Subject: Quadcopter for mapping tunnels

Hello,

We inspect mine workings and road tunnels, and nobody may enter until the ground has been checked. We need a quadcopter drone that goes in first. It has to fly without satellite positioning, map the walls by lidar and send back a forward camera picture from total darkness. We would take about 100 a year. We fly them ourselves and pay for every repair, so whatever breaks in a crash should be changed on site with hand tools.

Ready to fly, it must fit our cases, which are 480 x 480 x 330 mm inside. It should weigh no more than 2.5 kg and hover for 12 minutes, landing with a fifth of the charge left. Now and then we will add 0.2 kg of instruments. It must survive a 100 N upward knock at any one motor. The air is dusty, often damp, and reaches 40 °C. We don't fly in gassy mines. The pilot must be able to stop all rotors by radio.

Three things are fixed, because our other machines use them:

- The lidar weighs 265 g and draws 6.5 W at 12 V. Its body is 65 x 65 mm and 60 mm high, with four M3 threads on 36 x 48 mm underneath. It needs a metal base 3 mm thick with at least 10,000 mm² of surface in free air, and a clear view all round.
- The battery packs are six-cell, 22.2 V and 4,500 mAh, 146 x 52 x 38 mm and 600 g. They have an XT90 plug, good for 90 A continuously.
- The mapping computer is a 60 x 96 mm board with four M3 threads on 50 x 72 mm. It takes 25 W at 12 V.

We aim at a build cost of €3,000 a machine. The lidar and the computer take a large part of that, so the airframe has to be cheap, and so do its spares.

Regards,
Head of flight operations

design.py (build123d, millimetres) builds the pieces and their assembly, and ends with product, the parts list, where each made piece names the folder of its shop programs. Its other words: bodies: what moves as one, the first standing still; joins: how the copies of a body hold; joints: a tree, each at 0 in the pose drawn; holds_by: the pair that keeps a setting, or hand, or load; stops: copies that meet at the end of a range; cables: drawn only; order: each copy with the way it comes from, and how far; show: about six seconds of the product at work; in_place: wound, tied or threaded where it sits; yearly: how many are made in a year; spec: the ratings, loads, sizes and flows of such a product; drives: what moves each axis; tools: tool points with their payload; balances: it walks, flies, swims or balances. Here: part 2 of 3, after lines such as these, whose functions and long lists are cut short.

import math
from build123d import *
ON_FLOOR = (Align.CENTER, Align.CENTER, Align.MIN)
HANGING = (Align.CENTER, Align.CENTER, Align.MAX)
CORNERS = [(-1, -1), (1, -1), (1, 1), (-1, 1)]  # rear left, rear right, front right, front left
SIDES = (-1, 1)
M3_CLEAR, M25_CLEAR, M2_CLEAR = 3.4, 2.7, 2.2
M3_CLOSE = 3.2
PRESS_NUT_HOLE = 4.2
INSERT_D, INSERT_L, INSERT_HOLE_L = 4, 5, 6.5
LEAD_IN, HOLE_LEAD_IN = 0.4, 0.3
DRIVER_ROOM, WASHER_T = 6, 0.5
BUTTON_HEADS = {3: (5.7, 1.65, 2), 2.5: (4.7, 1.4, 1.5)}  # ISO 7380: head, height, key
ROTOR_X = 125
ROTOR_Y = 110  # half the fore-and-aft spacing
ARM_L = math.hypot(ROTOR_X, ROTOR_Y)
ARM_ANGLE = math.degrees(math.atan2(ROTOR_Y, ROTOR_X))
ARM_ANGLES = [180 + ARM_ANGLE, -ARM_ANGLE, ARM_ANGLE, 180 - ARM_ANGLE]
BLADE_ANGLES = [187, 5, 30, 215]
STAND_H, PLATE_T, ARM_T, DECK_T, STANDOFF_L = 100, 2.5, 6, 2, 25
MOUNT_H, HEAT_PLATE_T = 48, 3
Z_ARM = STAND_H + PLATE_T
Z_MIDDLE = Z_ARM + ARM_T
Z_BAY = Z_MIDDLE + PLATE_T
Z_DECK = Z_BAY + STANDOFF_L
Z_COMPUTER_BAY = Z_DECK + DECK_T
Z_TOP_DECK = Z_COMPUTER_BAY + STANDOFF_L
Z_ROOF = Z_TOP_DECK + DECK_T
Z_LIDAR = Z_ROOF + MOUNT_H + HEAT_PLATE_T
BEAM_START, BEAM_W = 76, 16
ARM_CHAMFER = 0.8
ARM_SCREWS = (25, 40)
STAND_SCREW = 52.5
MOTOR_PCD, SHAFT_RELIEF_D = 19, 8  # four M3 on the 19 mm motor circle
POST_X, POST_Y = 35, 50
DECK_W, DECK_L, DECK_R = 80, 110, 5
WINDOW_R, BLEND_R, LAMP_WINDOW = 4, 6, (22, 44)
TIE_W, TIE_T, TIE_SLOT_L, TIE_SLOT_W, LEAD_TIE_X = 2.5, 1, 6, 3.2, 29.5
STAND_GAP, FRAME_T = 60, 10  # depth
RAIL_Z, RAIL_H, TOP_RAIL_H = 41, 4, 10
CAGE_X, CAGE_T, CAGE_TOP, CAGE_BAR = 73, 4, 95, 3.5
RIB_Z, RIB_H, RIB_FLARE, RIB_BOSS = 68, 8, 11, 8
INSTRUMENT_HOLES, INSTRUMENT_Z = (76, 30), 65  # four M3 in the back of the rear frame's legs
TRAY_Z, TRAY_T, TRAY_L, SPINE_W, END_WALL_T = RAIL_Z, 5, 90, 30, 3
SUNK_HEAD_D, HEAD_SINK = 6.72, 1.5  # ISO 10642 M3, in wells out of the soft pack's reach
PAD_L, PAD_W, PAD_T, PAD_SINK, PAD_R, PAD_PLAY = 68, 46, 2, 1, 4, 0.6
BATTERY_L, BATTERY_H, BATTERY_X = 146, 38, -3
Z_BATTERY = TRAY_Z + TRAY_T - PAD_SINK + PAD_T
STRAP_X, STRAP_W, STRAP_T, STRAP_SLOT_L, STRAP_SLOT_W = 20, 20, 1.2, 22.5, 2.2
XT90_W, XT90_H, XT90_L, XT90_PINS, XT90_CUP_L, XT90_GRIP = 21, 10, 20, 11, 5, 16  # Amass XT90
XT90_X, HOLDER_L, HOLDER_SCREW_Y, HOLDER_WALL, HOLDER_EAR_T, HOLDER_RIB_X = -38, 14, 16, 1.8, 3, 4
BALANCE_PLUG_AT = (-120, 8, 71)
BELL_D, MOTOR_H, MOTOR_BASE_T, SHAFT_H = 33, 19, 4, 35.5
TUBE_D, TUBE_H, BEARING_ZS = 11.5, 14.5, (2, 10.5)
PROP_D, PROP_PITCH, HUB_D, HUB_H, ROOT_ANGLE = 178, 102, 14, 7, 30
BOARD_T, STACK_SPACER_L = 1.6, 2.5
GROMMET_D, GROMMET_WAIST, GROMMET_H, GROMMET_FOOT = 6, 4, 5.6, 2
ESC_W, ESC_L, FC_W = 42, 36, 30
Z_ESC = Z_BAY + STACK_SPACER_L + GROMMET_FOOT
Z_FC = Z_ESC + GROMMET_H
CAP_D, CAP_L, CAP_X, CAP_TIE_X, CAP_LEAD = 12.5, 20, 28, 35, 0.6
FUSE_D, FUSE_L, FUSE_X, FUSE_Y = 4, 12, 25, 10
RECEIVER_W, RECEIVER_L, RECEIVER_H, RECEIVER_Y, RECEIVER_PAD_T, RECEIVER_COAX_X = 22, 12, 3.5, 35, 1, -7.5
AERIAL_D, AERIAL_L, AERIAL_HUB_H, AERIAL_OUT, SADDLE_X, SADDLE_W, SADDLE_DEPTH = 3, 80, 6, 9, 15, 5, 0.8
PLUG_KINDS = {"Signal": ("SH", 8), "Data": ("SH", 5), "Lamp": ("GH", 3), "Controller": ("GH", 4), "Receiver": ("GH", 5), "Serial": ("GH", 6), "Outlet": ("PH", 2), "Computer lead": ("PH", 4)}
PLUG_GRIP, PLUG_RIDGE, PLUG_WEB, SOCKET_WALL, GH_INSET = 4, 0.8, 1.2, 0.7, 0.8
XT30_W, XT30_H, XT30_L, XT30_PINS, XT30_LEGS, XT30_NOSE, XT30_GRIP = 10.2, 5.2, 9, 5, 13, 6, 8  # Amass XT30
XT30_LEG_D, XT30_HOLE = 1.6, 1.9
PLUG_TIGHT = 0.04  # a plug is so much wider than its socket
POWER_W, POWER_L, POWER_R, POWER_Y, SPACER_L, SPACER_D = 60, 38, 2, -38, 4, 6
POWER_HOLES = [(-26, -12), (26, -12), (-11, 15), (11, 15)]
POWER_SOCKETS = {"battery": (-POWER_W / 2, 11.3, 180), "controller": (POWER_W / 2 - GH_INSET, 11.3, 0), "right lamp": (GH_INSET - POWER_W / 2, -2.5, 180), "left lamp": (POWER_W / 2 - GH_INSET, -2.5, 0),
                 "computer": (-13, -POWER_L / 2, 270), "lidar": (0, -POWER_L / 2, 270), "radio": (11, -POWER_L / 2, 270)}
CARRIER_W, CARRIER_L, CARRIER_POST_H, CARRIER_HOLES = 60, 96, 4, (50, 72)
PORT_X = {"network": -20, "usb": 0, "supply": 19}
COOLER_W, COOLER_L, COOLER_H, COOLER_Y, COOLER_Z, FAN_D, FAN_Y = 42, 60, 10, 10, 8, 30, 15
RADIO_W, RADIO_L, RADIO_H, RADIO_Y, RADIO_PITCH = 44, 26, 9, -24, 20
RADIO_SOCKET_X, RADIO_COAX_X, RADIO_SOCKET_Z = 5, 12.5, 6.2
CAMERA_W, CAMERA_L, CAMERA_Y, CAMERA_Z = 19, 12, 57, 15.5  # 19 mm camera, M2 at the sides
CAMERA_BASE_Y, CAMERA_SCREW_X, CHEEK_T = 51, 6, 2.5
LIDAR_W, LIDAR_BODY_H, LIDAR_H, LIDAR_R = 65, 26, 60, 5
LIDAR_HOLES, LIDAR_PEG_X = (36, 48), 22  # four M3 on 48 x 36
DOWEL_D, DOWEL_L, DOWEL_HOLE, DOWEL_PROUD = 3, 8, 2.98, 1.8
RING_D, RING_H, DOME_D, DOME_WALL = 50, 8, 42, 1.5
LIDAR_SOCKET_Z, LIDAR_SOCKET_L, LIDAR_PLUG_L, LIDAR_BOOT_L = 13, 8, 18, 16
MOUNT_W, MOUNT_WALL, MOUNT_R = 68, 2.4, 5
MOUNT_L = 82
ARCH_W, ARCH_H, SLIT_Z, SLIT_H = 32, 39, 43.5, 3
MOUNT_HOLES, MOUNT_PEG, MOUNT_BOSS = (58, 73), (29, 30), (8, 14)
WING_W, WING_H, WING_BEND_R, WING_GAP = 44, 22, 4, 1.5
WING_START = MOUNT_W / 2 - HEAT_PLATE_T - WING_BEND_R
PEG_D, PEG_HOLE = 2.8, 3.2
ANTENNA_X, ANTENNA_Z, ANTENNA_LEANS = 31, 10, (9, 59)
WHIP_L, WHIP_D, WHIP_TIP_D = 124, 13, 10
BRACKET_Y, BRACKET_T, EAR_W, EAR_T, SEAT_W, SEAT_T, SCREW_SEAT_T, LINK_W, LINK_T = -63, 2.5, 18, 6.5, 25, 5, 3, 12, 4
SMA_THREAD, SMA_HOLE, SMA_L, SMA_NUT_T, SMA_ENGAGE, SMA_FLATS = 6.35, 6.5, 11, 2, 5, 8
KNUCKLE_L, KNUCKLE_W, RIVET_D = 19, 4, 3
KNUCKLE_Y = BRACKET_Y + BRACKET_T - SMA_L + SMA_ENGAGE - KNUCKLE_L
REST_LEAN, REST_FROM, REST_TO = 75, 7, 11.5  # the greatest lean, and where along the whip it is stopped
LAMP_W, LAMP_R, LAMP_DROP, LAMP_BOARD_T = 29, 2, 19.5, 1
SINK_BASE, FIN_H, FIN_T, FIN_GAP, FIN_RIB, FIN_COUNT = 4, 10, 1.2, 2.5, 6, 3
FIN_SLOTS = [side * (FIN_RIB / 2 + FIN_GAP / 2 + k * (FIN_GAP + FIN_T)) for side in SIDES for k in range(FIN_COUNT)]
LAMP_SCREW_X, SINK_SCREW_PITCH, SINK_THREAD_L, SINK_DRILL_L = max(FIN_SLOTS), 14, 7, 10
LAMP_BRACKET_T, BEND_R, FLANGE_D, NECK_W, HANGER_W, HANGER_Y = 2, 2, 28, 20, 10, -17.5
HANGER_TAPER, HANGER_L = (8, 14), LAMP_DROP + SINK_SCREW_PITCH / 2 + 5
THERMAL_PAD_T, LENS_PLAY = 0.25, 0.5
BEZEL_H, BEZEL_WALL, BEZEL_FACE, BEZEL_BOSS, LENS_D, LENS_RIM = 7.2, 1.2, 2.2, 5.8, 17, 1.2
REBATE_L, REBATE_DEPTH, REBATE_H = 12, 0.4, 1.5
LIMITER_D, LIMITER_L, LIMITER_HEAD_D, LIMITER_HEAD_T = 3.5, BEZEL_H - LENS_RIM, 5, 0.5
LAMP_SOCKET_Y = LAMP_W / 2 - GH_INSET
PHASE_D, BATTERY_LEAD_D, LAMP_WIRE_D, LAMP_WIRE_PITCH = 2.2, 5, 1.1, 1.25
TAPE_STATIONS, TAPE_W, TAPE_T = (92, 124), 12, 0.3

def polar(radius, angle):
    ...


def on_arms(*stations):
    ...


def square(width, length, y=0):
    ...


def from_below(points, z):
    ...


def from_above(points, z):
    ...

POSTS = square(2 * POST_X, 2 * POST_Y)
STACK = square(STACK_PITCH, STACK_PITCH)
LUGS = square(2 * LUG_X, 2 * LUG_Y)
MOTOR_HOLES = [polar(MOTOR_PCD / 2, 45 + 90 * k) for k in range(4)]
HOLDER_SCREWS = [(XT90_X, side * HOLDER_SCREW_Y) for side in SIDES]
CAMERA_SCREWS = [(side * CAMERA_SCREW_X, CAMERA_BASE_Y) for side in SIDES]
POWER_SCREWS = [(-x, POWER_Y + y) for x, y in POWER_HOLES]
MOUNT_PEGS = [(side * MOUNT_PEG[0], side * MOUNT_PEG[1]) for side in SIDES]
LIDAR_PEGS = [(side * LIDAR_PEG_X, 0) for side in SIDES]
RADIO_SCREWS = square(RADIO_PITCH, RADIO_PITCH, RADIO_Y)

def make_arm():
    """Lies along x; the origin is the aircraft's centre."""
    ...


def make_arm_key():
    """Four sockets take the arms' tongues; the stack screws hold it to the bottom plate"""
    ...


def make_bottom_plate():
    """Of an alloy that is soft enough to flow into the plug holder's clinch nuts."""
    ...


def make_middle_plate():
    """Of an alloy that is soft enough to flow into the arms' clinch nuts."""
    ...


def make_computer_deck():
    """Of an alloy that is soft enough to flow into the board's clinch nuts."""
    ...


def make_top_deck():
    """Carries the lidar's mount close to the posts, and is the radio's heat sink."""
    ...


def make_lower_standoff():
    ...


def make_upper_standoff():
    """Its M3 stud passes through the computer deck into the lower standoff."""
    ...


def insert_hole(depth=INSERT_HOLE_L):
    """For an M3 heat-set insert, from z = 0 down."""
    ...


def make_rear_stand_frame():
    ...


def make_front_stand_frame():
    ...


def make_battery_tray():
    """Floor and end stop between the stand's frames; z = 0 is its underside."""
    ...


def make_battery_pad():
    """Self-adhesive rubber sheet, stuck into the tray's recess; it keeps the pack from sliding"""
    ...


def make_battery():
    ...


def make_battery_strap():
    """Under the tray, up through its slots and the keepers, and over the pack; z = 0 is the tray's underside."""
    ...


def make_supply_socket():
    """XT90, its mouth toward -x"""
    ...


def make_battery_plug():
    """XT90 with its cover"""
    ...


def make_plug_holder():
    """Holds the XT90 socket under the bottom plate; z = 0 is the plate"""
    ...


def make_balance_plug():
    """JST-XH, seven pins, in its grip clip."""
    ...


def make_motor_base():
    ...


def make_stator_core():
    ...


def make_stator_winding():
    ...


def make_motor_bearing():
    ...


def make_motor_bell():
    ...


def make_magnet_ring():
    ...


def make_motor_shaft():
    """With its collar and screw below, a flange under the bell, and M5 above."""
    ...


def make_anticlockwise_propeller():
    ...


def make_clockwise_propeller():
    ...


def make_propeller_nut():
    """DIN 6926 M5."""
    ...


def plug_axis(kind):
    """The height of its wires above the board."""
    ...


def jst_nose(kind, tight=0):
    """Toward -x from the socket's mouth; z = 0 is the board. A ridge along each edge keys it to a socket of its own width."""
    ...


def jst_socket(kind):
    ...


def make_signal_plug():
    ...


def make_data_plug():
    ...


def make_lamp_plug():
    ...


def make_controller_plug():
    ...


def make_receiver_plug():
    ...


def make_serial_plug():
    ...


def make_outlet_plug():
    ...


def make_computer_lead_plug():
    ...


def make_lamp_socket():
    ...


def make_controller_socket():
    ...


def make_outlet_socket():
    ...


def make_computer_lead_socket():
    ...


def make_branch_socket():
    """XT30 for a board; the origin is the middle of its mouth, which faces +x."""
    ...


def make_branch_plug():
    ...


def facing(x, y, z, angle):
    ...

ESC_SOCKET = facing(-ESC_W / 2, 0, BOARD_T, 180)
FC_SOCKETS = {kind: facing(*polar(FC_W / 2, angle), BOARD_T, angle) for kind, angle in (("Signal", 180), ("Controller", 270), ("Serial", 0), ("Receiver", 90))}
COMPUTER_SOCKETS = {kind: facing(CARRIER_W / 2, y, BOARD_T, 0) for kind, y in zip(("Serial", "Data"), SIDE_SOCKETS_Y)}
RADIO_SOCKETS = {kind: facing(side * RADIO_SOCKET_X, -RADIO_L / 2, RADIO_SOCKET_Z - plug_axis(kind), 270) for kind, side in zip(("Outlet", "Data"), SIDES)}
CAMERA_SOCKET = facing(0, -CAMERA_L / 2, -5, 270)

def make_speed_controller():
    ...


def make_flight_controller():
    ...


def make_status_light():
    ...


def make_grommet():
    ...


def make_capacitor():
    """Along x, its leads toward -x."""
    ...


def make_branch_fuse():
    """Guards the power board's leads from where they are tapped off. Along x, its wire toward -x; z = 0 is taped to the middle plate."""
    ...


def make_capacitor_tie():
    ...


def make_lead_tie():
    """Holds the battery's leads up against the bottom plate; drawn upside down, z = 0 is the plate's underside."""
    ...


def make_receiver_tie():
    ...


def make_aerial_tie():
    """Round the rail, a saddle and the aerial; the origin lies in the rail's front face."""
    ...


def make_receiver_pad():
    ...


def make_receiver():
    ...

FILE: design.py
def make_receiver_aerial():
    """A dipole along x; its lead leaves the hub upward."""
    with BuildPart() as aerial:
        with BuildSketch(Plane.YZ):
            Circle(AERIAL_D / 2)
        extrude(amount=AERIAL_L / 2, both=True)
        fillet(aerial.edges().filter_by(GeomType.CIRCLE), 1)
        with BuildSketch(Plane.XY.offset(-AERIAL_D)):
            RectangleRounded(10, 5, 2)
        extrude(amount=AERIAL_D + AERIAL_HUB_H)
    return aerial.part


def make_power_board():
    with BuildPart() as board:
        with BuildSketch():
            RectangleRounded(POWER_W, POWER_L, POWER_R)
        extrude(amount=BOARD_T)
        with Locations(*POWER_HOLES):
            Hole(M25_CLEAR / 2)
        with Locations(POWER_SOCKETS["battery"][:2]), Locations((XT30_LEGS, 0)), GridLocations(0, XT30_PINS, 1, 2):
            Hole(XT30_HOLE / 2)
    return board.part


def make_board_spacer():
    with BuildPart() as spacer:
        Cylinder(SPACER_D / 2, SPACER_L, align=ON_FLOOR)
        Hole(M25_CLEAR / 2)
    return spacer.part


def make_stack_spacer():
    with BuildPart() as spacer:
        Cylinder(SPACER_D / 2, STACK_SPACER_L, align=ON_FLOOR)
        Hole(M3_CLOSE / 2)
    return spacer.part


# Ports at the computer's rear edge: the socket's width, height and length, then the plug's nose likewise
PORTS = {"network": ((16, 13.5, 21), (11.7, 8, 13)), "usb": ((14, 7, 14), (12, 4.5, 9)), "supply": ((11.4, 6.6, 12), (9, 4.2, 6))}


def port_nose(name, tight=0):
    """Keyed by two cut corners; it enters toward +y."""
    width, height, length = PORTS[name][1]
    with BuildPart() as nose:
        Box(width + tight, length, height, align=(Align.CENTER, Align.MIN, Align.CENTER))
        chamfer(nose.edges().filter_by(Axis.Y).group_by(Axis.Z)[-1], 1)
    return nose.part


def port_place(name):
    return Pos(PORT_X[name], -CARRIER_L / 2, BOARD_T + PORTS[name][0][1] / 2)


def port_plug(name, grip):
    nose = port_nose(name, PLUG_TIGHT)
    width, height, _ = PORTS[name][1]
    with BuildPart() as plug:
        Box(width + 1.4, grip, height + 1.4, align=(Align.CENTER, Align.MAX, Align.CENTER))
        chamfer(plug.edges().group_by(Axis.Y)[0], 1.2)
        add(nose)
    return plug.part


PLUG_GRIPS = {"network": 12, "usb": 11, "supply": 8}


def make_network_plug():
    return port_plug("network", PLUG_GRIPS["network"])


def make_usb_plug():
    return port_plug("usb", PLUG_GRIPS["usb"])


def make_computer_supply_plug():
    return port_plug("supply", PLUG_GRIPS["supply"])


def make_computer():
    """Carrier board with its module; z = 0 is the board's underside."""
    sockets, noses = [place * jst_socket(kind) for kind, place in COMPUTER_SOCKETS.items()], {name: port_nose(name) for name in PORTS}
    with BuildPart() as computer:
        with BuildSketch():
            RectangleRounded(CARRIER_W, CARRIER_L, 3)
        extrude(amount=BOARD_T)
        with GridLocations(*CARRIER_HOLES, 2, 2):  # tapped spacers
            Cylinder(2.8, CARRIER_POST_H, align=HANGING)
            Hole(3 / 2)
        with Locations((-19, COOLER_Y, BOARD_T)):  # module socket
            Box(6, 70, 4, align=ON_FLOOR)
        with Locations((0, COOLER_Y, BOARD_T + 3.6)):  # module and processor
            Box(44, 69.6, 1.2, align=ON_FLOOR)
            Box(24, 24, COOLER_Z - BOARD_T - 3.6, align=ON_FLOOR)
        for name, ((width, height, length), _) in PORTS.items():
            with Locations(port_place(name)):
                Box(width, length, height, align=(Align.CENTER, Align.MIN, Align.CENTER))
                add(noses[name], mode=Mode.SUBTRACT)
        add(sockets)
    return computer.part


def make_computer_cooler():
    with BuildPart() as cooler:
        Box(COOLER_W, COOLER_L, COOLER_H, align=ON_FLOOR)
        with BuildSketch(Plane.XY.offset(2)):
            with GridLocations(3.4, 0, 12, 1):
                Rectangle(2.4, COOLER_L)
            with Locations((0, FAN_Y - COOLER_Y)):
                Rectangle(FAN_D + 2.6, FAN_D + 2.6)
        extrude(amount=COOLER_H, mode=Mode.SUBTRACT)
    return cooler.part


def make_computer_fan():
    height = COOLER_H - 2
    with BuildPart() as fan:
        with BuildSketch(Plane.XY.offset(height - 1.5)):
            RectangleRounded(FAN_D + 2, FAN_D + 2, 2)
            Circle(FAN_D / 2 - 1, mode=Mode.SUBTRACT)
        extrude(amount=1.5)
        with GridLocations(FAN_D - 2, FAN_D - 2, 2, 2):
            Cylinder(1.6, height, align=ON_FLOOR)
        for angle in (45, -45):
            Box(math.sqrt(2) * (FAN_D - 2), 2, 1, rotation=(0, 0, angle), align=ON_FLOOR)
        Cylinder(6, height - 1, align=ON_FLOOR)
        with Locations((0, 0, height / 2)), PolarLocations(9, 9):
            Box(8.4, 5, 0.6, rotation=(45, 0, 0))
    return fan.part


def make_network_light():
    with BuildPart() as light:
        Box(1.6, 4, 3, align=(Align.MAX, Align.MIN, Align.CENTER))
    return light.part


def make_radio():
    """Its flat underside is screwed onto the top deck with thermal paste."""
    noses = [place * jst_nose(kind) for kind, place in RADIO_SOCKETS.items()]
    with BuildPart() as radio:
        with BuildSketch():
            RectangleRounded(RADIO_W, RADIO_L, 2.5)
        extrude(amount=RADIO_H)
        with Locations((0, 0, RADIO_H)), GridLocations(32, 3.2, 2, 6):  # ribs
            Box(12, 1.8, 3, mode=Mode.SUBTRACT)
        add(noses, mode=Mode.SUBTRACT)
        with BuildSketch(Plane.XZ.offset(RADIO_L / 2)):  # MMCX sockets
            with Locations(*[(side * RADIO_COAX_X, RADIO_SOCKET_Z) for side in SIDES]):
                Circle(1.6)
        extrude(amount=3)
        with GridLocations(RADIO_PITCH, RADIO_PITCH, 2, 2):
            Cylinder(3 / 2, 5, align=ON_FLOOR, mode=Mode.SUBTRACT)
    return radio.part


def make_camera():
    nose = jst_nose("Data")
    with BuildPart() as camera:
        Box(CAMERA_W, CAMERA_L, CAMERA_W)
        fillet(camera.edges().filter_by(Axis.Y), 2)
        with BuildSketch():
            Polygon((0, CAMERA_L / 2), (6, CAMERA_L / 2), (6, CAMERA_L / 2 + 5), (7, CAMERA_L / 2 + 6), (7, CAMERA_L / 2 + 11), (5.5, CAMERA_L / 2 + 11), (4, CAMERA_L / 2 + 10), (0, CAMERA_L / 2 + 10.8), align=None)
        revolve(axis=Axis.Y)
        with Locations(CAMERA_SOCKET):
            add(nose, mode=Mode.SUBTRACT)
        with Locations(*[Location((side * CAMERA_W / 2, 0, 0), (0, side * 90, 0)) for side in SIDES]):
            Cylinder(2 / 2, 4.5, align=HANGING, mode=Mode.SUBTRACT)
    return camera.part


def make_camera_bracket():
    """The origin lies between its screws, on the middle plate."""
    reach, hole = CAMERA_Y - CAMERA_BASE_Y, insert_hole(INSERT_L)
    with BuildPart() as bracket:
        with BuildSketch(Plane.YZ) as cheek:
            Polygon((-5, 0), (6, 0), (reach + 5, CAMERA_Z - 3), (reach + 5, CAMERA_Z + 5), (reach - 5, CAMERA_Z + 5), (-5, INSERT_L + 1), align=None)
            fillet(cheek.vertices().group_by(Axis.Y)[-1], 4)
            with Locations((reach, CAMERA_Z)):
                Circle(2.4 / 2, mode=Mode.SUBTRACT)
        extrude(amount=CAMERA_W / 2 + CHEEK_T, both=True)
        with Locations((0, 0, INSERT_L)):
            Box(CAMERA_W, 40, 40, align=ON_FLOOR, mode=Mode.SUBTRACT)
        with Locations(*[Location((side * CAMERA_SCREW_X, 0, 0), (180, 0, 0)) for side in SIDES]):
            add(hole, mode=Mode.SUBTRACT)
    return bracket.part


# ======== Lidar

def make_lidar_mount():
    """An open tower; the heat plate is its roof."""
    hole, boss_h = insert_hole(), INSERT_HOLE_L + 2
    with BuildPart() as mount:
        with BuildSketch():
            RectangleRounded(MOUNT_W, MOUNT_L, MOUNT_R)
            RectangleRounded(MOUNT_W - 2 * MOUNT_WALL, MOUNT_L - 2 * MOUNT_WALL, MOUNT_R - MOUNT_WALL, mode=Mode.SUBTRACT)
        extrude(amount=MOUNT_H)
        with BuildSketch(Plane.XY, Plane.XY.offset(MOUNT_H - boss_h)):  # bosses for inserts and pegs
            with GridLocations(MOUNT_HOLES[0], MOUNT_HOLES[1] - 6, 2, 2):
                RectangleRounded(*MOUNT_BOSS, 3)
        extrude(amount=boss_h)
        with BuildSketch(Plane.XZ):
            RectangleRounded(ARCH_W, 2 * ARCH_H, 4)
            with Locations((0, SLIT_Z)):
                SlotOverall(ARCH_W, SLIT_H)
        extrude(amount=MOUNT_L, both=True, mode=Mode.SUBTRACT)
        with BuildSketch(Plane.YZ):  # for the heat plate's wings
            with Locations((0, MOUNT_H + HEAT_PLATE_T)):
                RectangleRounded(WING_W + 2 * WING_GAP, 2 * (WING_H + WING_GAP), WINDOW_R + WING_GAP)
        extrude(amount=MOUNT_W, both=True, mode=Mode.SUBTRACT)
        with Locations(*from_below(square(*MOUNT_HOLES), 0), *from_above(square(*MOUNT_HOLES), MOUNT_H)):
            add(hole, mode=Mode.SUBTRACT)
        with Locations(*from_below(MOUNT_PEGS, 0), *from_above(MOUNT_PEGS, MOUNT_H)):
            Cylinder(PEG_D / 2, DECK_T, align=ON_FLOOR)
        ends = mount.edges().group_by(Axis.Z)
        chamfer(ends[0] + ends[-1], LEAD_IN)
    return mount.part


def heat_plate_top():
    """The heat plate's face under the lidar, as far as its two bends."""
    with BuildSketch() as top:
        RectangleRounded(MOUNT_W, MOUNT_L, MOUNT_R)
        with GridLocations(MOUNT_W, 0, 2, 1):
            Rectangle(MOUNT_W - 2 * WING_START, WING_W + HEAT_PLATE_T, mode=Mode.SUBTRACT)
            with GridLocations(0, WING_W + HEAT_PLATE_T, 1, 2):  # bend reliefs
                SlotOverall(MOUNT_W - 2 * WING_START + HEAT_PLATE_T, HEAT_PLATE_T, mode=Mode.SUBTRACT)
        fillet([v for v in top.vertices() if abs(v.X) > MOUNT_W / 2 - 0.01 and abs(v.Y) < MOUNT_PEG[1]], 1.5)
        with Locations(*square(*LIDAR_HOLES), *square(*MOUNT_HOLES)):
            Circle(M3_CLEAR / 2, mode=Mode.SUBTRACT)
        with Locations(*MOUNT_PEGS):
            Circle(PEG_HOLE / 2, mode=Mode.SUBTRACT)
    return top.sketch


def heat_plate_wing():
    """A wing, from its bend at y = 0 down."""
    with BuildSketch() as wing:
        Rectangle(WING_W, WING_H - HEAT_PLATE_T - WING_BEND_R, align=(Align.CENTER, Align.MAX))
        fillet(wing.vertices().group_by(Axis.Y)[0], WINDOW_R)
    return wing.sketch


def make_heat_plate():
    """The Mid-360's metal base, 3 thick with 10,000 mm2 in the air: its underside is open, and two wings hang in the mount's sides"""
    top, wing, outer = heat_plate_top(), heat_plate_wing(), WING_BEND_R + HEAT_PLATE_T
    with BuildPart() as side:
        with BuildSketch(Plane.XZ):
            with Locations((WING_START, -WING_BEND_R)):
                Circle(outer)
                Circle(WING_BEND_R, mode=Mode.SUBTRACT)
                Rectangle(outer, outer, align=(Align.MIN, Align.MIN), mode=Mode.INTERSECT)
        extrude(amount=WING_W / 2, both=True)
        extrude(Pos(WING_START + WING_BEND_R, 0, -WING_BEND_R) * (Plane.YZ * wing), amount=HEAT_PLATE_T, dir=(1, 0, 0))
    with BuildPart() as plate:
        extrude(top, amount=HEAT_PLATE_T)
        with PolarLocations(0, 2):
            add(side.part)
        with Locations(*LIDAR_PEGS):
            Hole(DOWEL_HOLE / 2)
    return plate.part


def make_lidar():
    """Finned body, its M12 socket toward -y."""
    with BuildPart() as lidar:
        with BuildSketch(Plane.XZ) as front:
            Rectangle(LIDAR_W, LIDAR_BODY_H, align=(Align.CENTER, Align.MIN))
            fillet(front.vertices().group_by(Axis.Y)[-1], 6)
        extrude(amount=LIDAR_W / 2, both=True)
        with BuildSketch():
            RectangleRounded(LIDAR_W, LIDAR_W, LIDAR_R)
        extrude(amount=LIDAR_BODY_H, mode=Mode.INTERSECT)
        with BuildSketch(Plane.XY.offset(6)):  # cooling slots
            with GridLocations(LIDAR_W, 6.6, 2, 8):
                SlotOverall(14, 4)
        extrude(amount=LIDAR_BODY_H, mode=Mode.SUBTRACT)
        with BuildSketch(Plane.XZ):
            Polygon((0, LIDAR_BODY_H), (RING_D / 2, LIDAR_BODY_H), (RING_D / 2, LIDAR_BODY_H + RING_H - 2), (RING_D / 2 - 2, LIDAR_BODY_H + RING_H), (0, LIDAR_BODY_H + RING_H), align=None)
        revolve(axis=Axis.Z)
        with Locations((0, 0, LIDAR_BODY_H + 2)):
            with PolarLocations(RING_D / 2, 30):
                Box(0.8, 1, RING_H, align=ON_FLOOR, mode=Mode.SUBTRACT)
            Cylinder(4 / 2, RING_H, align=ON_FLOOR, mode=Mode.SUBTRACT)
        with BuildSketch(Plane.XZ.offset(LIDAR_W / 2)):  # label recesses
            with Locations(*[(side * 20, LIDAR_SOCKET_Z) for side in SIDES]):
                RectangleRounded(13, 16, 1)
        extrude(amount=-0.4, mode=Mode.SUBTRACT)
        with BuildSketch(Plane.XZ.offset(LIDAR_W / 2)):
            with Locations((0, LIDAR_SOCKET_Z)):
                RectangleRounded(20, 20, 4)
        extrude(amount=1.5)
        with BuildSketch(Plane.XZ.offset(LIDAR_W / 2)):
            with Locations((0, LIDAR_SOCKET_Z)):
                Circle(12 / 2)
        extrude(amount=LIDAR_SOCKET_L)
        with GridLocations(*LIDAR_HOLES, 2, 2):
            Cylinder(3 / 2, 5, align=ON_FLOOR, mode=Mode.SUBTRACT)
        with Locations(*LIDAR_PEGS):
            Cylinder(PEG_HOLE / 2, 2.2, align=ON_FLOOR, mode=Mode.SUBTRACT)
    return lidar.part


def make_lidar_dome():
    straight = LIDAR_H - LIDAR_BODY_H - RING_H - DOME_D / 2
    with BuildPart() as dome:
        for radius, mode in ((DOME_D / 2, Mode.ADD), (DOME_D / 2 - DOME_WALL, Mode.SUBTRACT)):
            with BuildSketch(Plane.XZ):
                with BuildLine():
                    Polyline((0, straight + radius), (0, 0), (radius, 0), (radius, straight))
                    CenterArc((0, straight), radius, 0, 90)
                make_face()
            revolve(axis=Axis.Z, mode=mode)
    return dome.part


def make_lidar_scanner():
    """The turning mirror head under the dome"""
    with BuildPart() as scanner:
        with Locations((0, 0, 0.5)):
            Cylinder(15, 3, align=ON_FLOOR)
            Cylinder(10, 18, align=ON_FLOOR)
        split(bisect_by=Plane((0, 0, 14), z_dir=(0, -0.5, 1)), keep=Keep.BOTTOM)
        with Locations((0, 0, 1)):
            Cylinder(3.9 / 2, RING_H - 1, align=HANGING)
    return scanner.part


def make_lidar_plug():
    """Angled M12 plug; z = 0 is its mouth, its boot points to -y."""
    with BuildPart() as plug:
        Cylinder(7.5, 8, align=ON_FLOOR)
        with PolarLocations(7.5, 16):
            Box(0.8, 1, 7, align=ON_FLOOR, mode=Mode.SUBTRACT)
        Cylinder(6.5, LIDAR_PLUG_L + 3, align=ON_FLOOR)
        fillet(plug.edges().group_by(Axis.Z)[-1], 3)
        with Locations(Location((0, 0, LIDAR_PLUG_L - 4), (90, 0, 0))):
            Cone(5.5, 4, LIDAR_BOOT_L, align=ON_FLOOR)
        Cylinder(12 / 2, LIDAR_SOCKET_L - 2, align=ON_FLOOR, mode=Mode.SUBTRACT)
    return plug.part


# ======== Antennas

def make_antenna_bracket():
    """Held by the two rear standoff screws; the origin lies under its rear face."""
    reach, inner = -POST_Y - BRACKET_Y, ANTENNA_X - EAR_W / 2
    sockets = [(side * ANTENNA_X, ANTENNA_Z) for side in SIDES]
    along, under = Vector(polar(1, 90 - REST_LEAN)), Vector(ANTENNA_X, ANTENNA_Z) + Vector(polar(WHIP_D / 2, -REST_LEAN))
    near, far = under + along * REST_FROM, under + along * REST_TO
    with BuildPart() as bracket:
        Box(DECK_W, LINK_W, LINK_T, align=(Align.CENTER, Align.MIN, Align.MIN))
        with BuildSketch() as seats:
            with GridLocations(DECK_W - SEAT_W, 0, 2, 1):
                Rectangle(SEAT_W, reach + DECK_R, align=(Align.CENTER, Align.MIN))
            fillet(seats.vertices().group_by(Axis.Y)[-1], 3)
        extrude(amount=SEAT_T)
        with BuildSketch(Plane.XZ) as ears:
            for side in SIDES:
                Polygon(*[(side * x, z) for x, z in [(inner, 0), (inner + EAR_W, 0), (inner + EAR_W, SEAT_T), (ANTENNA_X + 7, ANTENNA_Z + 7), (ANTENNA_X - 7, ANTENNA_Z + 7), (inner, SEAT_T)][::side]], align=None)
            fillet(ears.vertices().group_by(Axis.Y)[-1], 5)
            with Locations(*sockets):
                Circle(SMA_HOLE / 2, mode=Mode.SUBTRACT)
        extrude(amount=-EAR_T)
        with BuildSketch(Plane.XZ.offset(-BRACKET_T)):  # keeps the socket from turning
            with Locations(*sockets):
                RegularPolygon(SMA_FLATS / 2 + 0.15, 6, major_radius=False)
        extrude(amount=-EAR_T, mode=Mode.SUBTRACT)
        with BuildSketch(Plane.XZ.offset(-EAR_T - BRACKET_T)):  # rests: a whip that works loose stays out of the propellers
            Polygon((near.X, 0), (far.X, 0), (far.X, far.Y), (near.X, near.Y), align=None)
            mirror(about=Plane.YZ)
        extrude(amount=EAR_T + BRACKET_T + BRACKET_Y - KNUCKLE_Y + KNUCKLE_W)
        with Locations(*[(side * POST_X, reach, SEAT_T) for side in SIDES]):
            CounterBoreHole(M3_CLEAR / 2, 6.3 / 2, SEAT_T - SCREW_SEAT_T)
    return bracket.part


def make_antenna_socket():
    """SMA bulkhead; z = 0 bears on the bracket."""
    with BuildPart() as socket:
        with BuildSketch():
            RegularPolygon(SMA_FLATS / 2, 6, major_radius=False)
        extrude(amount=-2)
        Cylinder(1.8, 8, align=HANGING)
        Cylinder(SMA_THREAD / 2, SMA_L, align=ON_FLOOR)
        chamfer(socket.edges().group_by(Axis.Z)[-1], LEAD_IN)
    return socket.part


def make_antenna_nut():
    with BuildPart() as nut:
        with BuildSketch():
            RegularPolygon(SMA_FLATS / 2, 6, major_radius=False)
            Circle(SMA_THREAD / 2, mode=Mode.SUBTRACT)
        extrude(amount=SMA_NUT_T)
    return nut.part


def make_antenna_base():
    """The origin is the knuckle's rivet, along x; the plug's mouth faces +y."""
    shoulder = WHIP_D / 2 + 0.05
    with BuildPart() as base:
        with BuildSketch():
            Polygon((0, shoulder), (WHIP_D / 2, shoulder), (WHIP_D / 2, KNUCKLE_L - 7), (5, KNUCKLE_L - 6), (5, KNUCKLE_L), (SMA_THREAD / 2, KNUCKLE_L), (SMA_THREAD / 2, KNUCKLE_L - SMA_ENGAGE), (0, KNUCKLE_L - SMA_ENGAGE), align=None)
        revolve(axis=Axis.Y)
        with BuildSketch(Plane.YZ):
            Circle(4.5)
            Rectangle(shoulder, 9, align=(Align.MIN, Align.CENTER))
        extrude(amount=KNUCKLE_W / 2, both=True)
        Cylinder(RIVET_D / 2, WHIP_D, rotation=(0, 90, 0))
    return base.part


def make_antenna():
    """Folded up along z from the knuckle."""
    radius = WHIP_D / 2
    with BuildPart() as whip:
        with BuildSketch(Plane.XZ) as half:
            Polygon((0, -radius), (radius, -radius), (radius, 28), (radius - 0.4, 29), (WHIP_TIP_D / 2, WHIP_L), (0, WHIP_L), align=None)
            fillet(half.vertices().group_by(Axis.Y)[-1].sort_by(Axis.X)[-1], 2.5)
        revolve(axis=Axis.Z)
        with BuildSketch(Plane.YZ):  # rounded on the side that folds
            Rectangle(WHIP_D, WHIP_D, align=(Align.MIN, Align.MAX))
            Circle(radius, mode=Mode.SUBTRACT)
        extrude(amount=WHIP_D, both=True, mode=Mode.SUBTRACT)
        with Locations((0, 0, 5)):
            Box(KNUCKLE_W + 0.1, 2 * WHIP_D, WHIP_D, align=HANGING, mode=Mode.SUBTRACT)
        Cylinder(RIVET_D / 2, 2 * WHIP_D, rotation=(0, 90, 0), mode=Mode.SUBTRACT)
    return whip.part


# ======== Lamps; but for the bracket, +z is the beam and +y is down

def lamp_flange():
    """The bracket's face on the arm, as far as its bend."""
    with BuildSketch() as flange:
        Circle(FLANGE_D / 2)
        Rectangle(NECK_W, -HANGER_Y - BEND_R, align=(Align.CENTER, Align.MAX))
        fillet(flange.vertices().filter_by_position(Axis.Y, -FLANGE_D / 2, -1), WINDOW_R)
        Circle(SHAFT_RELIEF_D / 2, mode=Mode.SUBTRACT)
        with PolarLocations(MOTOR_PCD / 2, 4):
            Circle(M3_CLEAR / 2, mode=Mode.SUBTRACT)
    return flange.sketch


def lamp_hanger():
    """The bracket's face on the heat sink, from its bend down; y = 0 is the arm's underside."""
    half = [(NECK_W / 2, -LAMP_BRACKET_T - BEND_R), (NECK_W / 2, -HANGER_TAPER[0]), (HANGER_W / 2, -HANGER_TAPER[1]), (HANGER_W / 2, -HANGER_L)]
    with BuildSketch() as hanger:
        Polygon(*[(-x, y) for x, y in half], *half[::-1], align=None)
        fillet(hanger.vertices().filter_by_position(Axis.Y, -HANGER_L, -HANGER_TAPER[0]), WINDOW_R)
        with Locations((0, -LAMP_DROP)), GridLocations(0, SINK_SCREW_PITCH, 1, 2):
            Circle(M3_CLEAR / 2, mode=Mode.SUBTRACT)
    return hanger.sketch


def make_lamp_bracket():
    """Sheet metal, so that the motor's screws stay tight on it and the lamp's heat reaches the arm; z = 0 is the arm's underside."""
    flange, hanger, outer = lamp_flange(), lamp_hanger(), BEND_R + LAMP_BRACKET_T
    with BuildPart() as bracket:
        extrude(flange, amount=LAMP_BRACKET_T, dir=(0, 0, -1))
        with BuildSketch(Plane.YZ):
            with Locations((HANGER_Y + BEND_R, -outer)):
                Circle(outer)
                Circle(BEND_R, mode=Mode.SUBTRACT)
                Rectangle(outer, outer, align=(Align.MAX, Align.MIN), mode=Mode.INTERSECT)
        extrude(amount=NECK_W / 2, both=True)
        extrude(Plane.XZ.offset(-HANGER_Y) * hanger, amount=LAMP_BRACKET_T, dir=(0, -1, 0))
    return bracket.part


def make_thermal_pad():
    """Bonds the board to the heat sink all over, and insulates its tracks"""
    with BuildPart() as pad:
        with BuildSketch():
            RectangleRounded(LAMP_W, LAMP_W, LAMP_R)
        extrude(amount=THERMAL_PAD_T)
        with GridLocations(2 * LAMP_SCREW_X, 0, 2, 1):
            Hole(M2_CLEAR / 2)
    return pad.part


def make_lamp_heat_sink():
    depth = SINK_BASE + FIN_H
    with BuildPart() as sink:
        Box(LAMP_W, LAMP_W, depth, align=HANGING)
        with Locations(*[(x, 0, -SINK_BASE) for x in FIN_SLOTS]):
            Box(FIN_GAP, LAMP_W, FIN_H, align=HANGING, mode=Mode.SUBTRACT)
        with GridLocations(2 * LAMP_SCREW_X, 0, 2, 1):
            Hole(2 / 2, SINK_BASE)  # M2
        with Locations((0, 0, -depth)), GridLocations(0, SINK_SCREW_PITCH, 1, 2):
            Cylinder(3 / 2, SINK_THREAD_L, align=ON_FLOOR, mode=Mode.SUBTRACT)  # M3
            Cylinder(2.5 / 2, SINK_DRILL_L, align=ON_FLOOR, mode=Mode.SUBTRACT)
    return sink.part


def make_lamp_board():
    with BuildPart() as board:
        with BuildSketch():
            RectangleRounded(LAMP_W, LAMP_W, LAMP_R)
        extrude(amount=LAMP_BOARD_T)
        with GridLocations(2 * LAMP_SCREW_X, 0, 2, 1):
            Hole(M2_CLEAR / 2)
    return board.part


def make_lamp_bezel():
    """Its hollow and the bore under the lens are painted white, so that stray light doesn't heat the nylon; the lens's seat stays bare for the glue"""
    with BuildPart() as bezel:
        with BuildSketch():
            RectangleRounded(LAMP_W, LAMP_W, LAMP_R)
        extrude(amount=BEZEL_H)
        chamfer(bezel.edges().group_by(Axis.Z)[-1], 0.6)
        with BuildSketch():
            RectangleRounded(LAMP_W - 2 * BEZEL_WALL, LAMP_W - 2 * BEZEL_WALL, 1)
            with Locations((0, LAMP_W / 2)):  # mouth of the socket
                Rectangle(9, 6)
            with GridLocations(LAMP_W, 0, 2, 1):  # screw bosses
                SlotOverall(LAMP_W - 2 * LAMP_SCREW_X + BEZEL_BOSS, BEZEL_BOSS, mode=Mode.SUBTRACT)
        extrude(amount=BEZEL_H - BEZEL_FACE, mode=Mode.SUBTRACT)
        with Locations((0, BEZEL_WALL - LAMP_W / 2, 0)):  # rebate over the parts at the board's edge
            Box(REBATE_L, 2 * REBATE_DEPTH, REBATE_H, align=ON_FLOOR, mode=Mode.SUBTRACT)
        with Locations((0, 0, BEZEL_H)):
            CounterBoreHole(LENS_D / 2 - 1.2, (LENS_D + LENS_PLAY) / 2, LENS_RIM)
            Box(LAMP_W, LIMITER_HEAD_D + 0.4, LENS_RIM, align=HANGING, mode=Mode.SUBTRACT)  # seats for the sleeves' heads
            with GridLocations(2 * LAMP_SCREW_X, 0, 2, 1):
                Hole((LIMITER_D + 0.2) / 2)
    return bezel.part


def make_bezel_sleeve():
    """Takes a screw's force past the nylon bezel to the board; z = 0 is the board"""
    with BuildPart() as sleeve:
        Cylinder(LIMITER_D / 2, LIMITER_L, align=ON_FLOOR)
        with Locations((0, 0, LIMITER_L)):
            Cylinder(LIMITER_HEAD_D / 2, LIMITER_HEAD_T, align=ON_FLOOR)
        Hole(M2_CLEAR / 2)
    return sleeve.part


def make_lamp_lens():
    with BuildPart() as lens:
        with BuildSketch(Plane.XZ):
            with BuildLine():
                Polyline((0, LENS_RIM + 3), (0, 0), (LENS_D / 2, 0), (LENS_D / 2, LENS_RIM), (LENS_D / 2 - 1, LENS_RIM))
                TangentArc((0, LENS_RIM + 3), (LENS_D / 2 - 1, LENS_RIM), tangent=(1, 0))
            make_face()
        revolve(axis=Axis.Z)
    return lens.part


# ======== Tape and standard parts

def arm_tape(below):
    """Round an arm, the phase wires on it, and what runs below it."""
    half = [(BEAM_W / 2, 0), (BEAM_W / 2, ARM_T - ARM_CHAMFER), (BEAM_W / 2 - ARM_CHAMFER, ARM_T), (1.5 * PHASE_D + 0.2, ARM_T + PHASE_D + 0.2)]
    half = ([(LAMP_WIRE_PITCH + below / 2, -below - 0.2)] if below else []) + half
    with BuildSketch() as held:
        Polygon(*half, *[(-y, z) for y, z in half[::-1]], align=None)
    with BuildPart() as tape:
        with BuildSketch(Plane.YZ):
            add(held.sketch)
            offset(amount=TAPE_T)
            add(held.sketch, mode=Mode.SUBTRACT)
        extrude(amount=TAPE_W / 2, both=True)
    return tape.part


def make_rear_arm_tape():
    return arm_tape(0)


def make_front_arm_tape():
    return arm_tape(LAMP_WIRE_D)


def screw(d, length, head, key, socket_depth):
    """head: its outline from the shank to the top, as (radius, z)."""
    tip, top = 0.12 * d, head[-1][1]
    with BuildPart() as part:
        with BuildSketch(Plane.XZ):
            Polygon((0, -length), (d / 2 - tip, -length), (d / 2, tip - length), *head, (0, top), align=None)
        revolve(axis=Axis.Z)
        with BuildSketch(Plane.XY.offset(top)):
            RegularPolygon(key / 2, 6, major_radius=False)
        extrude(amount=-socket_depth, mode=Mode.SUBTRACT)
    return part.part


def make_button_screw(d, length):
    """ISO 7380."""
    head, height, key = BUTTON_HEADS[d]
    with BuildPart() as part:
        with BuildSketch(Plane.XZ):
            with BuildLine():
                Polyline((head / 2, 0.15 * height), (head / 2, 0), (d / 2, 0), (d / 2, 0.12 * d - length), (0.38 * d, -length), (0, -length), (0, height), (0.22 * head, height))
                RadiusArc((0.22 * head, height), (head / 2, 0.15 * height), 0.55 * head)
            make_face()
        revolve(axis=Axis.Z)
        with BuildSketch(Plane.XY.offset(height)):
            RegularPolygon(key / 2, 6, major_radius=False)
        extrude(amount=-0.6 * height, mode=Mode.SUBTRACT)
    return part.part


def make_lidar_screw():
    """M3x8 with a captive washer, which keeps its tip off the floor of the lidar's 5 mm holes; z = 0 is under the washer."""
    button = make_button_screw(3, 8)
    with BuildPart() as part:
        Cylinder(7 / 2, WASHER_T, align=ON_FLOOR)
        with Locations((0, 0, WASHER_T)):
            add(button)
    return part.part


def make_lidar_dowel():
    """ISO 2338."""
    with BuildPart() as dowel:
        Cylinder(DOWEL_D / 2, DOWEL_L, align=ON_FLOOR)
        chamfer(dowel.edges().filter_by(GeomType.CIRCLE), HOLE_LEAD_IN)
    return dowel.part


def make_cap_screw(length):
    """ISO 4762 M2."""
    return screw(2, length, [(1, 0), (1.9, 0), (1.9, 1.8), (1.75, 2)], 1.5, 1.1)


def make_tray_screw():
    """ISO 10642 M3x8."""
    return screw(3, 8, [(1.5, 1.5 - SUNK_HEAD_D / 2), (SUNK_HEAD_D / 2, 0)], 2, 1.3)


def make_locknut():
    """ISO 10511 M3."""
    with BuildPart() as nut:
        with BuildSketch():
            RegularPolygon(5.5 / 2, 6, major_radius=False)
        extrude(amount=2.4)
        Cylinder(5.1 / 2, 4, align=ON_FLOOR)
        chamfer(nut.edges().group_by(Axis.Z)[-1], LEAD_IN)
        Hole(3 / 2)
    return nut.part

def make_press_nut(d):
    with BuildPart() as nut:
        Cylinder(6.3 / 2, 1.5, align=ON_FLOOR)
        Cylinder(PRESS_NUT_HOLE / 2, 0.9, align=HANGING)
        Hole(d / 2)
    return nut.part


def make_insert():
    with BuildPart() as insert:
        Cylinder(INSERT_D / 2, INSERT_L, align=HANGING)
        Hole(3 / 2)
    return insert.part


# ======== Where the groups stand

ARMS = [Location((0, 0, Z_ARM), (0, 0, angle)) for angle in ARM_ANGLES]
MOTORS = [arm * Pos(ARM_L, 0, ARM_T) for arm in ARMS]
ROTORS = [Location((sx * ROTOR_X, sy * ROTOR_Y, Z_MIDDLE), (0, 0, angle)) for (sx, sy), angle in zip(CORNERS, BLADE_ANGLES)]
LAMPS = [Location((side * ROTOR_X, ROTOR_Y, Z_ARM), (0, 0, side * (ARM_ANGLE - 45))) for side in (1, -1)]
SINKS = [lamp * Location((0, HANGER_Y + SINK_BASE + FIN_H, -LAMP_DROP), (-90, 0, 0)) for lamp in LAMPS]
LAMP_FACES = [sink * Pos(0, 0, THERMAL_PAD_T) for sink in SINKS]
ESC, FC = Pos(0, 0, Z_ESC), Pos(0, 0, Z_FC)
POWER = Location((0, POWER_Y, Z_DECK - SPACER_L), (0, 180, 0))  # hangs under the deck, parts down
COMPUTER = Pos(0, 0, Z_COMPUTER_BAY + CARRIER_POST_H)
RADIO, CAMERA, LIDAR = Pos(0, RADIO_Y, Z_ROOF), Pos(0, CAMERA_Y, Z_BAY + CAMERA_Z), Pos(0, 0, Z_LIDAR)
LIDAR_PLUG = LIDAR * Location((0, -LIDAR_W / 2 - 2, LIDAR_SOCKET_Z), (90, 0, 0))
DOME = LIDAR * Pos(0, 0, LIDAR_BODY_H + RING_H)
XT90 = Pos(XT90_X, 0, STAND_H - XT90_H / 2)
ANTENNA_SOCKETS = [Location((side * ANTENNA_X, BRACKET_Y + BRACKET_T, Z_ROOF + ANTENNA_Z), (90, 0, 0)) for side in SIDES]
ANTENNAS = [Location((side * ANTENNA_X, KNUCKLE_Y, Z_ROOF + ANTENNA_Z), (0, lean, 0)) for side, lean in zip(SIDES, ANTENNA_LEANS)]
RECEIVER = Pos(0, RECEIVER_Y, Z_BAY + RECEIVER_PAD_T)
AERIAL = Pos(0, STAND_GAP / 2 + FRAME_T + AERIAL_OUT, RAIL_Z + RAIL_H / 2)
ON_POWER = {name: POWER * facing(x, y, BOARD_T, angle) for name, (x, y, angle) in POWER_SOCKETS.items()}
XT30 = ON_POWER["battery"] * Pos(0, 0, XT30_H / 2)
# Sockets that are soldered to the power board and the lamps' boards
SOCKETS = {"Lamp": [ON_POWER["right lamp"], ON_POWER["left lamp"], *[face * facing(0, LAMP_SOCKET_Y, LAMP_BOARD_T, 90) for face in LAMP_FACES]],
           "Controller": [ON_POWER["controller"]], "Outlet": [ON_POWER["lidar"], ON_POWER["radio"]], "Computer lead": [ON_POWER["computer"]]}
# Each plug's place, and what it goes into
PLUGS = {kind: [(place, f"{kind} socket-{n}") for n, place in enumerate(SOCKETS.get(kind, []), 1)] for kind in PLUG_KINDS}
for unit, stands, sockets in (("Speed controller", ESC, {"Signal": ESC_SOCKET}), ("Flight controller", FC, FC_SOCKETS), ("Camera", CAMERA, {"Data": CAMERA_SOCKET}),
                              ("Computer", COMPUTER, COMPUTER_SOCKETS), ("Radio", RADIO, RADIO_SOCKETS)):
    for duty, socket_place in sockets.items():
        PLUGS[duty].append((stands * socket_place, f"{unit}-1"))
CAGE_ENDS = [Location((CAGE_X, side * (STAND_GAP + RIB_BOSS) / 2, RIB_Z), (0, 90, 0)) for side in SIDES]

if __name__ == "__main__":
    arm, lower_standoff, upper_standoff = make_arm(), make_lower_standoff(), make_upper_standoff()
    base, core, winding, bearing = make_motor_base(), make_stator_core(), make_stator_winding(), make_motor_bearing()
    bell, magnets, shaft, propeller_nut = make_motor_bell(), make_magnet_ring(), make_motor_shaft(), make_propeller_nut()
    clockwise, anticlockwise = make_clockwise_propeller(), make_anticlockwise_propeller()
    lamp_bracket, sink, lamp_board, bezel, lens = make_lamp_bracket(), make_lamp_heat_sink(), make_lamp_board(), make_lamp_bezel(), make_lamp_lens()
    antenna_socket, antenna_nut, antenna_base, antenna = make_antenna_socket(), make_antenna_nut(), make_antenna_base(), make_antenna()
    grommet, spacer, status_light, aerial_tie, bezel_sleeve = make_grommet(), make_board_spacer(), make_status_light(), make_aerial_tie(), make_bezel_sleeve()
    signal_plug, data_plug, lamp_plug, controller_plug, serial_plug, outlet_plug = make_signal_plug(), make_data_plug(), make_lamp_plug(), make_controller_plug(), make_serial_plug(), make_outlet_plug()
    lamp_socket, outlet_socket, lidar_screw, lidar_dowel = make_lamp_socket(), make_outlet_socket(), make_lidar_screw(), make_lidar_dowel()
    strap, rear_tape, front_tape, thermal_pad = make_battery_strap(), make_rear_arm_tape(), make_front_arm_tape(), make_thermal_pad()
    m3 = {length: make_button_screw(3, length) for length in (6, 8, 10, 12, 14, 16, 30)}
    board_screw, tray_screw, bezel_screw, camera_screw = make_button_screw(2.5, 10), make_tray_screw(), make_cap_screw(12), make_cap_screw(6)
    locknut, press_nut, board_nut, insert, stack_spacer = make_locknut(), make_press_nut(3), make_press_nut(2.5), make_insert(), make_stack_spacer()
    assembly = Compound(children=[
        Pos(0, 0, STAND_H) * make_bottom_plate(),  # Bottom plate-1
        Pos(0, 0, Z_ARM) * make_arm_key(),  # Arm key-1
        *[place * arm for place in ARMS],  # Arm
        Pos(0, 0, Z_MIDDLE) * make_middle_plate(),  # Middle plate-1
        *[place * press_nut for place in from_above(on_arms(*ARM_SCREWS), Z_BAY) + from_above(HOLDER_SCREWS, Z_ARM)],  # Press nut
        *[place * m3[14] for place in from_below(on_arms(*ARM_SCREWS), STAND_H)],  # Arm screw
        *[place * lower_standoff for place in from_above(POSTS, Z_BAY)],  # Lower standoff
        *[place * m3[8] for place in from_below(POSTS, Z_MIDDLE) + from_above(POSTS[2:], Z_ROOF)],  # Standoff screw
        Pos(0, 0, Z_DECK) * make_computer_deck(),  # Computer deck-1
        *[place * upper_standoff for place in from_above(POSTS, Z_COMPUTER_BAY)],  # Upper standoff
        Pos(0, 0, Z_TOP_DECK) * make_top_deck(),  # Top deck-1

        Location((0, -STAND_GAP / 2, 0), (90, 0, 0)) * make_rear_stand_frame(),  # Rear stand frame-1
        Location((0, STAND_GAP / 2, 0), (90, 0, 0)) * make_front_stand_frame(),  # Front stand frame-1
        Pos(0, 0, TRAY_Z) * make_battery_tray(),  # Battery tray-1
        *[place * insert for place in from_above(on_arms(STAND_SCREW), STAND_H)],  # Leg insert
        *[place * insert for place in from_above(LUGS, TRAY_Z) + CAGE_ENDS],  # Tray insert
        *[Location((x, -STAND_GAP / 2 - FRAME_T, z), (90, 0, 0)) * insert for x, z in square(*INSTRUMENT_HOLES, INSTRUMENT_Z)],  # Instrument insert
        *[place * m3[16] for place in from_above(on_arms(STAND_SCREW), Z_BAY)],  # Stand screw
        *[place * tray_screw for place in from_above(LUGS, TRAY_Z + TRAY_T - HEAD_SINK)],  # Tray screw
        *[place * Pos(0, 0, END_WALL_T) * m3[8] for place in CAGE_ENDS],  # Cage screw
        Pos(0, 0, Z_BATTERY - PAD_T) * make_battery_pad(),  # Battery pad-1
        Pos(BATTERY_X, 0, Z_BATTERY) * make_battery(),  # Battery-1
        *[Pos(side * STRAP_X, 0, TRAY_Z) * strap for side in SIDES],  # Battery strap
        Location(BALANCE_PLUG_AT) * make_balance_plug(),  # Balance plug-1
        XT90 * make_supply_socket(),  # Supply socket-1
        XT90 * Pos(-XT90_L / 2, 0, 0) * make_battery_plug(),  # Battery plug-1
        Location((LEAD_TIE_X, 0, STAND_H), (180, 0, 0)) * make_lead_tie(),  # Lead tie-1
        Pos(XT90_X, 0, STAND_H) * make_plug_holder(),  # Plug holder-1
        *[place * m3[8] for place in from_below(HOLDER_SCREWS, STAND_H - HOLDER_EAR_T)],  # Holder screw

        *[place * base for place in MOTORS],  # Motor base
        *[place * core for place in MOTORS],  # Stator core
        *[place * winding for place in MOTORS],  # Stator winding
        *[place * Pos(0, 0, z) * bearing for z in BEARING_ZS for place in MOTORS],  # Motor bearing
        *[place * bell for place in ROTORS],  # Motor bell
        *[place * magnets for place in ROTORS],  # Magnet ring
        *[place * shaft for place in ROTORS],  # Motor shaft
        *[place * Pos(0, 0, MOTOR_H) * clockwise for place in ROTORS[0::2]],  # Clockwise propeller
        *[place * Pos(0, 0, MOTOR_H) * anticlockwise for place in ROTORS[1::2]],  # Anticlockwise propeller
        *[place * Pos(0, 0, MOTOR_H + HUB_H) * propeller_nut for place in ROTORS],  # Propeller nut
        *[motor * place * m3[10] for motor in MOTORS[:2] for place in from_below(MOTOR_HOLES, -ARM_T)],  # Rear motor screw
        *[motor * place * m3[12] for motor in MOTORS[2:] for place in from_below(MOTOR_HOLES, -ARM_T - LAMP_BRACKET_T)],  # Front motor screw
        *[place * Pos(station, 0, 0) * rear_tape for place in ARMS[:2] for station in TAPE_STATIONS],  # Rear arm tape
        *[place * Pos(station, 0, 0) * front_tape for place in ARMS[2:] for station in TAPE_STATIONS],  # Front arm tape

        *[place * lamp_bracket for place in LAMPS],  # Lamp bracket
        *[place * sink for place in SINKS],  # Lamp heat sink
        *[place * thermal_pad for place in SINKS],  # Thermal pad
        *[place * lamp_board for place in LAMP_FACES],  # Lamp board
        *[place * Pos(0, 0, LAMP_BOARD_T) * bezel for place in LAMP_FACES],  # Lamp bezel
        *[place * Pos(0, 0, LAMP_BOARD_T + BEZEL_H - LENS_RIM) * lens for place in LAMP_FACES],  # Lamp lens
        *[place * Pos(side * LAMP_SCREW_X, 0, LAMP_BOARD_T) * bezel_sleeve for place in LAMP_FACES for side in SIDES],  # Bezel sleeve
        *[place * Pos(side * LAMP_SCREW_X, 0, LAMP_BOARD_T + LIMITER_L + LIMITER_HEAD_T) * bezel_screw for place in LAMP_FACES for side in SIDES],  # Bezel screw
        *[place * Location((0, side * SINK_SCREW_PITCH / 2, -SINK_BASE - FIN_H - LAMP_BRACKET_T), (180, 0, 0)) * m3[8] for place in SINKS for side in SIDES],  # Lamp screw

        *[place * m3[30] for place in from_below(STACK, STAND_H)],  # Stack screw
        *[place * stack_spacer for place in from_above(STACK, Z_BAY)],  # Stack spacer
        *[place * grommet for z in (Z_ESC, Z_FC) for place in from_above(STACK, z - GROMMET_FOOT)],  # Grommet
        *[place * locknut for place in from_above(STACK, Z_FC - GROMMET_FOOT + GROMMET_H)],  # Stack locknut
        ESC * make_speed_controller(),  # Speed controller-1
        FC * make_flight_controller(),  # Flight controller-1
        *[FC * Pos(x, 0.9 - FC_W / 2, BOARD_T) * status_light for x in (6.5, 10.5)],  # Status light
        Pos(CAP_X, 0, Z_BAY + CAP_D / 2) * make_capacitor(),  # Capacitor-1
        Pos(CAP_TIE_X, 0, Z_BAY) * make_capacitor_tie(),  # Capacitor tie-1
        Pos(FUSE_X, FUSE_Y, Z_BAY) * make_branch_fuse(),  # Branch fuse-1
        Pos(0, RECEIVER_Y, Z_BAY) * make_receiver_pad(),  # Receiver pad-1
        RECEIVER * make_receiver(),  # Receiver-1
        Pos(0, RECEIVER_Y, Z_BAY) * make_receiver_tie(),  # Receiver tie-1
        AERIAL * make_receiver_aerial(),  # Receiver aerial-1
        *[AERIAL * Pos(side * SADDLE_X, -AERIAL_OUT, 0) * aerial_tie for side in SIDES],  # Aerial tie
        POWER * make_power_board(),  # Power board-1
        XT30 * make_branch_socket(),  # Branch socket-1
        SOCKETS["Controller"][0] * make_controller_socket(),  # Controller socket-1
        SOCKETS["Computer lead"][0] * make_computer_lead_socket(),  # Computer lead socket-1
        *[place * outlet_socket for place in SOCKETS["Outlet"]],  # Outlet socket
        *[place * lamp_socket for place in SOCKETS["Lamp"]],  # Lamp socket
        *[place * spacer for place in from_above(POWER_SCREWS, Z_DECK - SPACER_L)],  # Board spacer
        *[place * board_screw for place in from_below(POWER_SCREWS, Z_DECK - SPACER_L - BOARD_T)],  # Board screw
        *[place * board_nut for place in from_above(POWER_SCREWS, Z_COMPUTER_BAY)],  # Board nut
        COMPUTER * make_computer(),  # Computer-1
        COMPUTER * Pos(0, COOLER_Y, COOLER_Z) * make_computer_cooler(),  # Computer cooler-1
        COMPUTER * Pos(0, FAN_Y, COOLER_Z + 2) * make_computer_fan(),  # Computer fan-1
        COMPUTER * port_place("network") * Pos(-PORTS["network"][0][0] / 2, 0, -2) * make_network_light(),  # Network light-1
        *[place * m3[6] for place in from_below(square(*CARRIER_HOLES), Z_DECK)],  # Computer screw
        COMPUTER * port_place("network") * make_network_plug(),  # Network plug-1
        COMPUTER * port_place("usb") * make_usb_plug(),  # USB plug-1
        COMPUTER * port_place("supply") * make_computer_supply_plug(),  # Computer supply plug-1
        XT30 * make_branch_plug(),  # Branch plug-1
        *[place * signal_plug for place, _ in PLUGS["Signal"]],  # Signal plug
        *[place * data_plug for place, _ in PLUGS["Data"]],  # Data plug
        *[place * lamp_plug for place, _ in PLUGS["Lamp"]],  # Lamp plug
        *[place * controller_plug for place, _ in PLUGS["Controller"]],  # Controller plug
        *[place * serial_plug for place, _ in PLUGS["Serial"]],  # Serial plug
        *[place * outlet_plug for place, _ in PLUGS["Outlet"]],  # Outlet plug
        PLUGS["Receiver"][0][0] * make_receiver_plug(),  # Receiver plug-1
        PLUGS["Computer lead"][0][0] * make_computer_lead_plug(),  # Computer lead plug-1
        Pos(0, CAMERA_BASE_Y, Z_BAY) * make_camera_bracket(),  # Camera bracket-1
        *[place * insert for place in from_below(CAMERA_SCREWS, Z_BAY)],  # Camera insert
        *[place * m3[6] for place in from_below(CAMERA_SCREWS, Z_MIDDLE)],  # Camera bracket screw
        CAMERA * make_camera(),  # Camera-1
        *[CAMERA * Location((side * (CAMERA_W / 2 + CHEEK_T), 0, 0), (0, side * 90, 0)) * camera_screw for side in SIDES],  # Camera screw

        RADIO * make_radio(),  # Radio-1
        *[place * m3[6] for place in from_below(RADIO_SCREWS, Z_TOP_DECK)],  # Radio screw
        Pos(0, 0, Z_ROOF) * make_lidar_mount(),  # Lidar mount-1
        *[place * insert for place in from_below(square(*MOUNT_HOLES), Z_ROOF) + from_above(square(*MOUNT_HOLES), Z_ROOF + MOUNT_H)],  # Mount insert
        *[place * m3[6] for place in from_below(square(*MOUNT_HOLES), Z_TOP_DECK)],  # Mount screw
        Pos(0, 0, Z_ROOF + MOUNT_H) * make_heat_plate(),  # Heat plate-1
        *[place * m3[8] for place in from_above(square(*MOUNT_HOLES), Z_LIDAR)],  # Heat plate screw
        *[place * lidar_dowel for place in from_above(LIDAR_PEGS, Z_LIDAR + DOWEL_PROUD - DOWEL_L)],  # Lidar dowel
        LIDAR * make_lidar(),  # Lidar-1
        DOME * make_lidar_dome(),  # Lidar dome-1
        DOME * make_lidar_scanner(),  # Lidar scanner-1
        LIDAR_PLUG * make_lidar_plug(),  # Lidar plug-1
        *[place * lidar_screw for place in from_below(square(*LIDAR_HOLES), Z_ROOF + MOUNT_H)],  # Lidar screw
        Pos(0, BRACKET_Y, Z_ROOF) * make_antenna_bracket(),  # Antenna bracket-1
        *[place * m3[10] for place in from_above(POSTS[:2], Z_ROOF + SCREW_SEAT_T)],  # Bracket screw
        *[place * antenna_socket for place in ANTENNA_SOCKETS],  # Antenna socket
        *[place * Pos(0, 0, BRACKET_T) * antenna_nut for place in ANTENNA_SOCKETS],  # Antenna nut
        *[place * antenna_base for place in ANTENNAS],  # Antenna base
        *[place * antenna for place in ANTENNAS],  # Antenna
    ])


# ======== Harness

WIRE_FINISHES = {"black": "black rubber", "red": "#b0221c plastic", "white": "#dcdcd6 plastic"}


def lead(d, colour, *corners):
    """A cable on the frame through these corners, each bent on a radius of 3.2 diameters."""
    points = [Vector(c) for c in corners]
    ways = [(b - a).normalized() for a, b in zip(points, points[1:])]
    through = [(points[0], ways[0])]
    for corner, before, after in zip(points[1:], ways, ways[1:]):
        reach = 3.2 * d * math.tan(math.radians(before.get_angle(after)) / 2)
        through += [(corner - before * reach, before), (corner + after * reach, after)]
    through.append((points[-1], ways[-1]))
    through = [stop for stop, last in zip(through, [None, *through]) if not last or (stop[0] - last[0]).length > 0.5]
    return {"d": d, "finish": WIRE_FINISHES[colour], "through": [["frame", [round(v, 2) for v in at], [round(v, 3) for v in way]] for at, way in through]}


def at(place, x=0, y=0, z=0):
    return tuple((place * Pos(x, y, z)).position)


def from_plug(kind, number, out, beside=0):
    """The tail of a JST plug, and a corner so far behind it."""
    return [at(PLUGS[kind][number - 1][0], PLUG_GRIP + run, beside, plug_axis(kind)) for run in (0, out)]


def from_port(name, out):
    return [at(COMPUTER * port_place(name), y=-PLUG_GRIPS[name] - run) for run in (0, out)]


def from_branch_plug(side, out):
    return [at(XT30, XT30_GRIP + run, side * XT30_PINS / 2) for run in (0, out)]
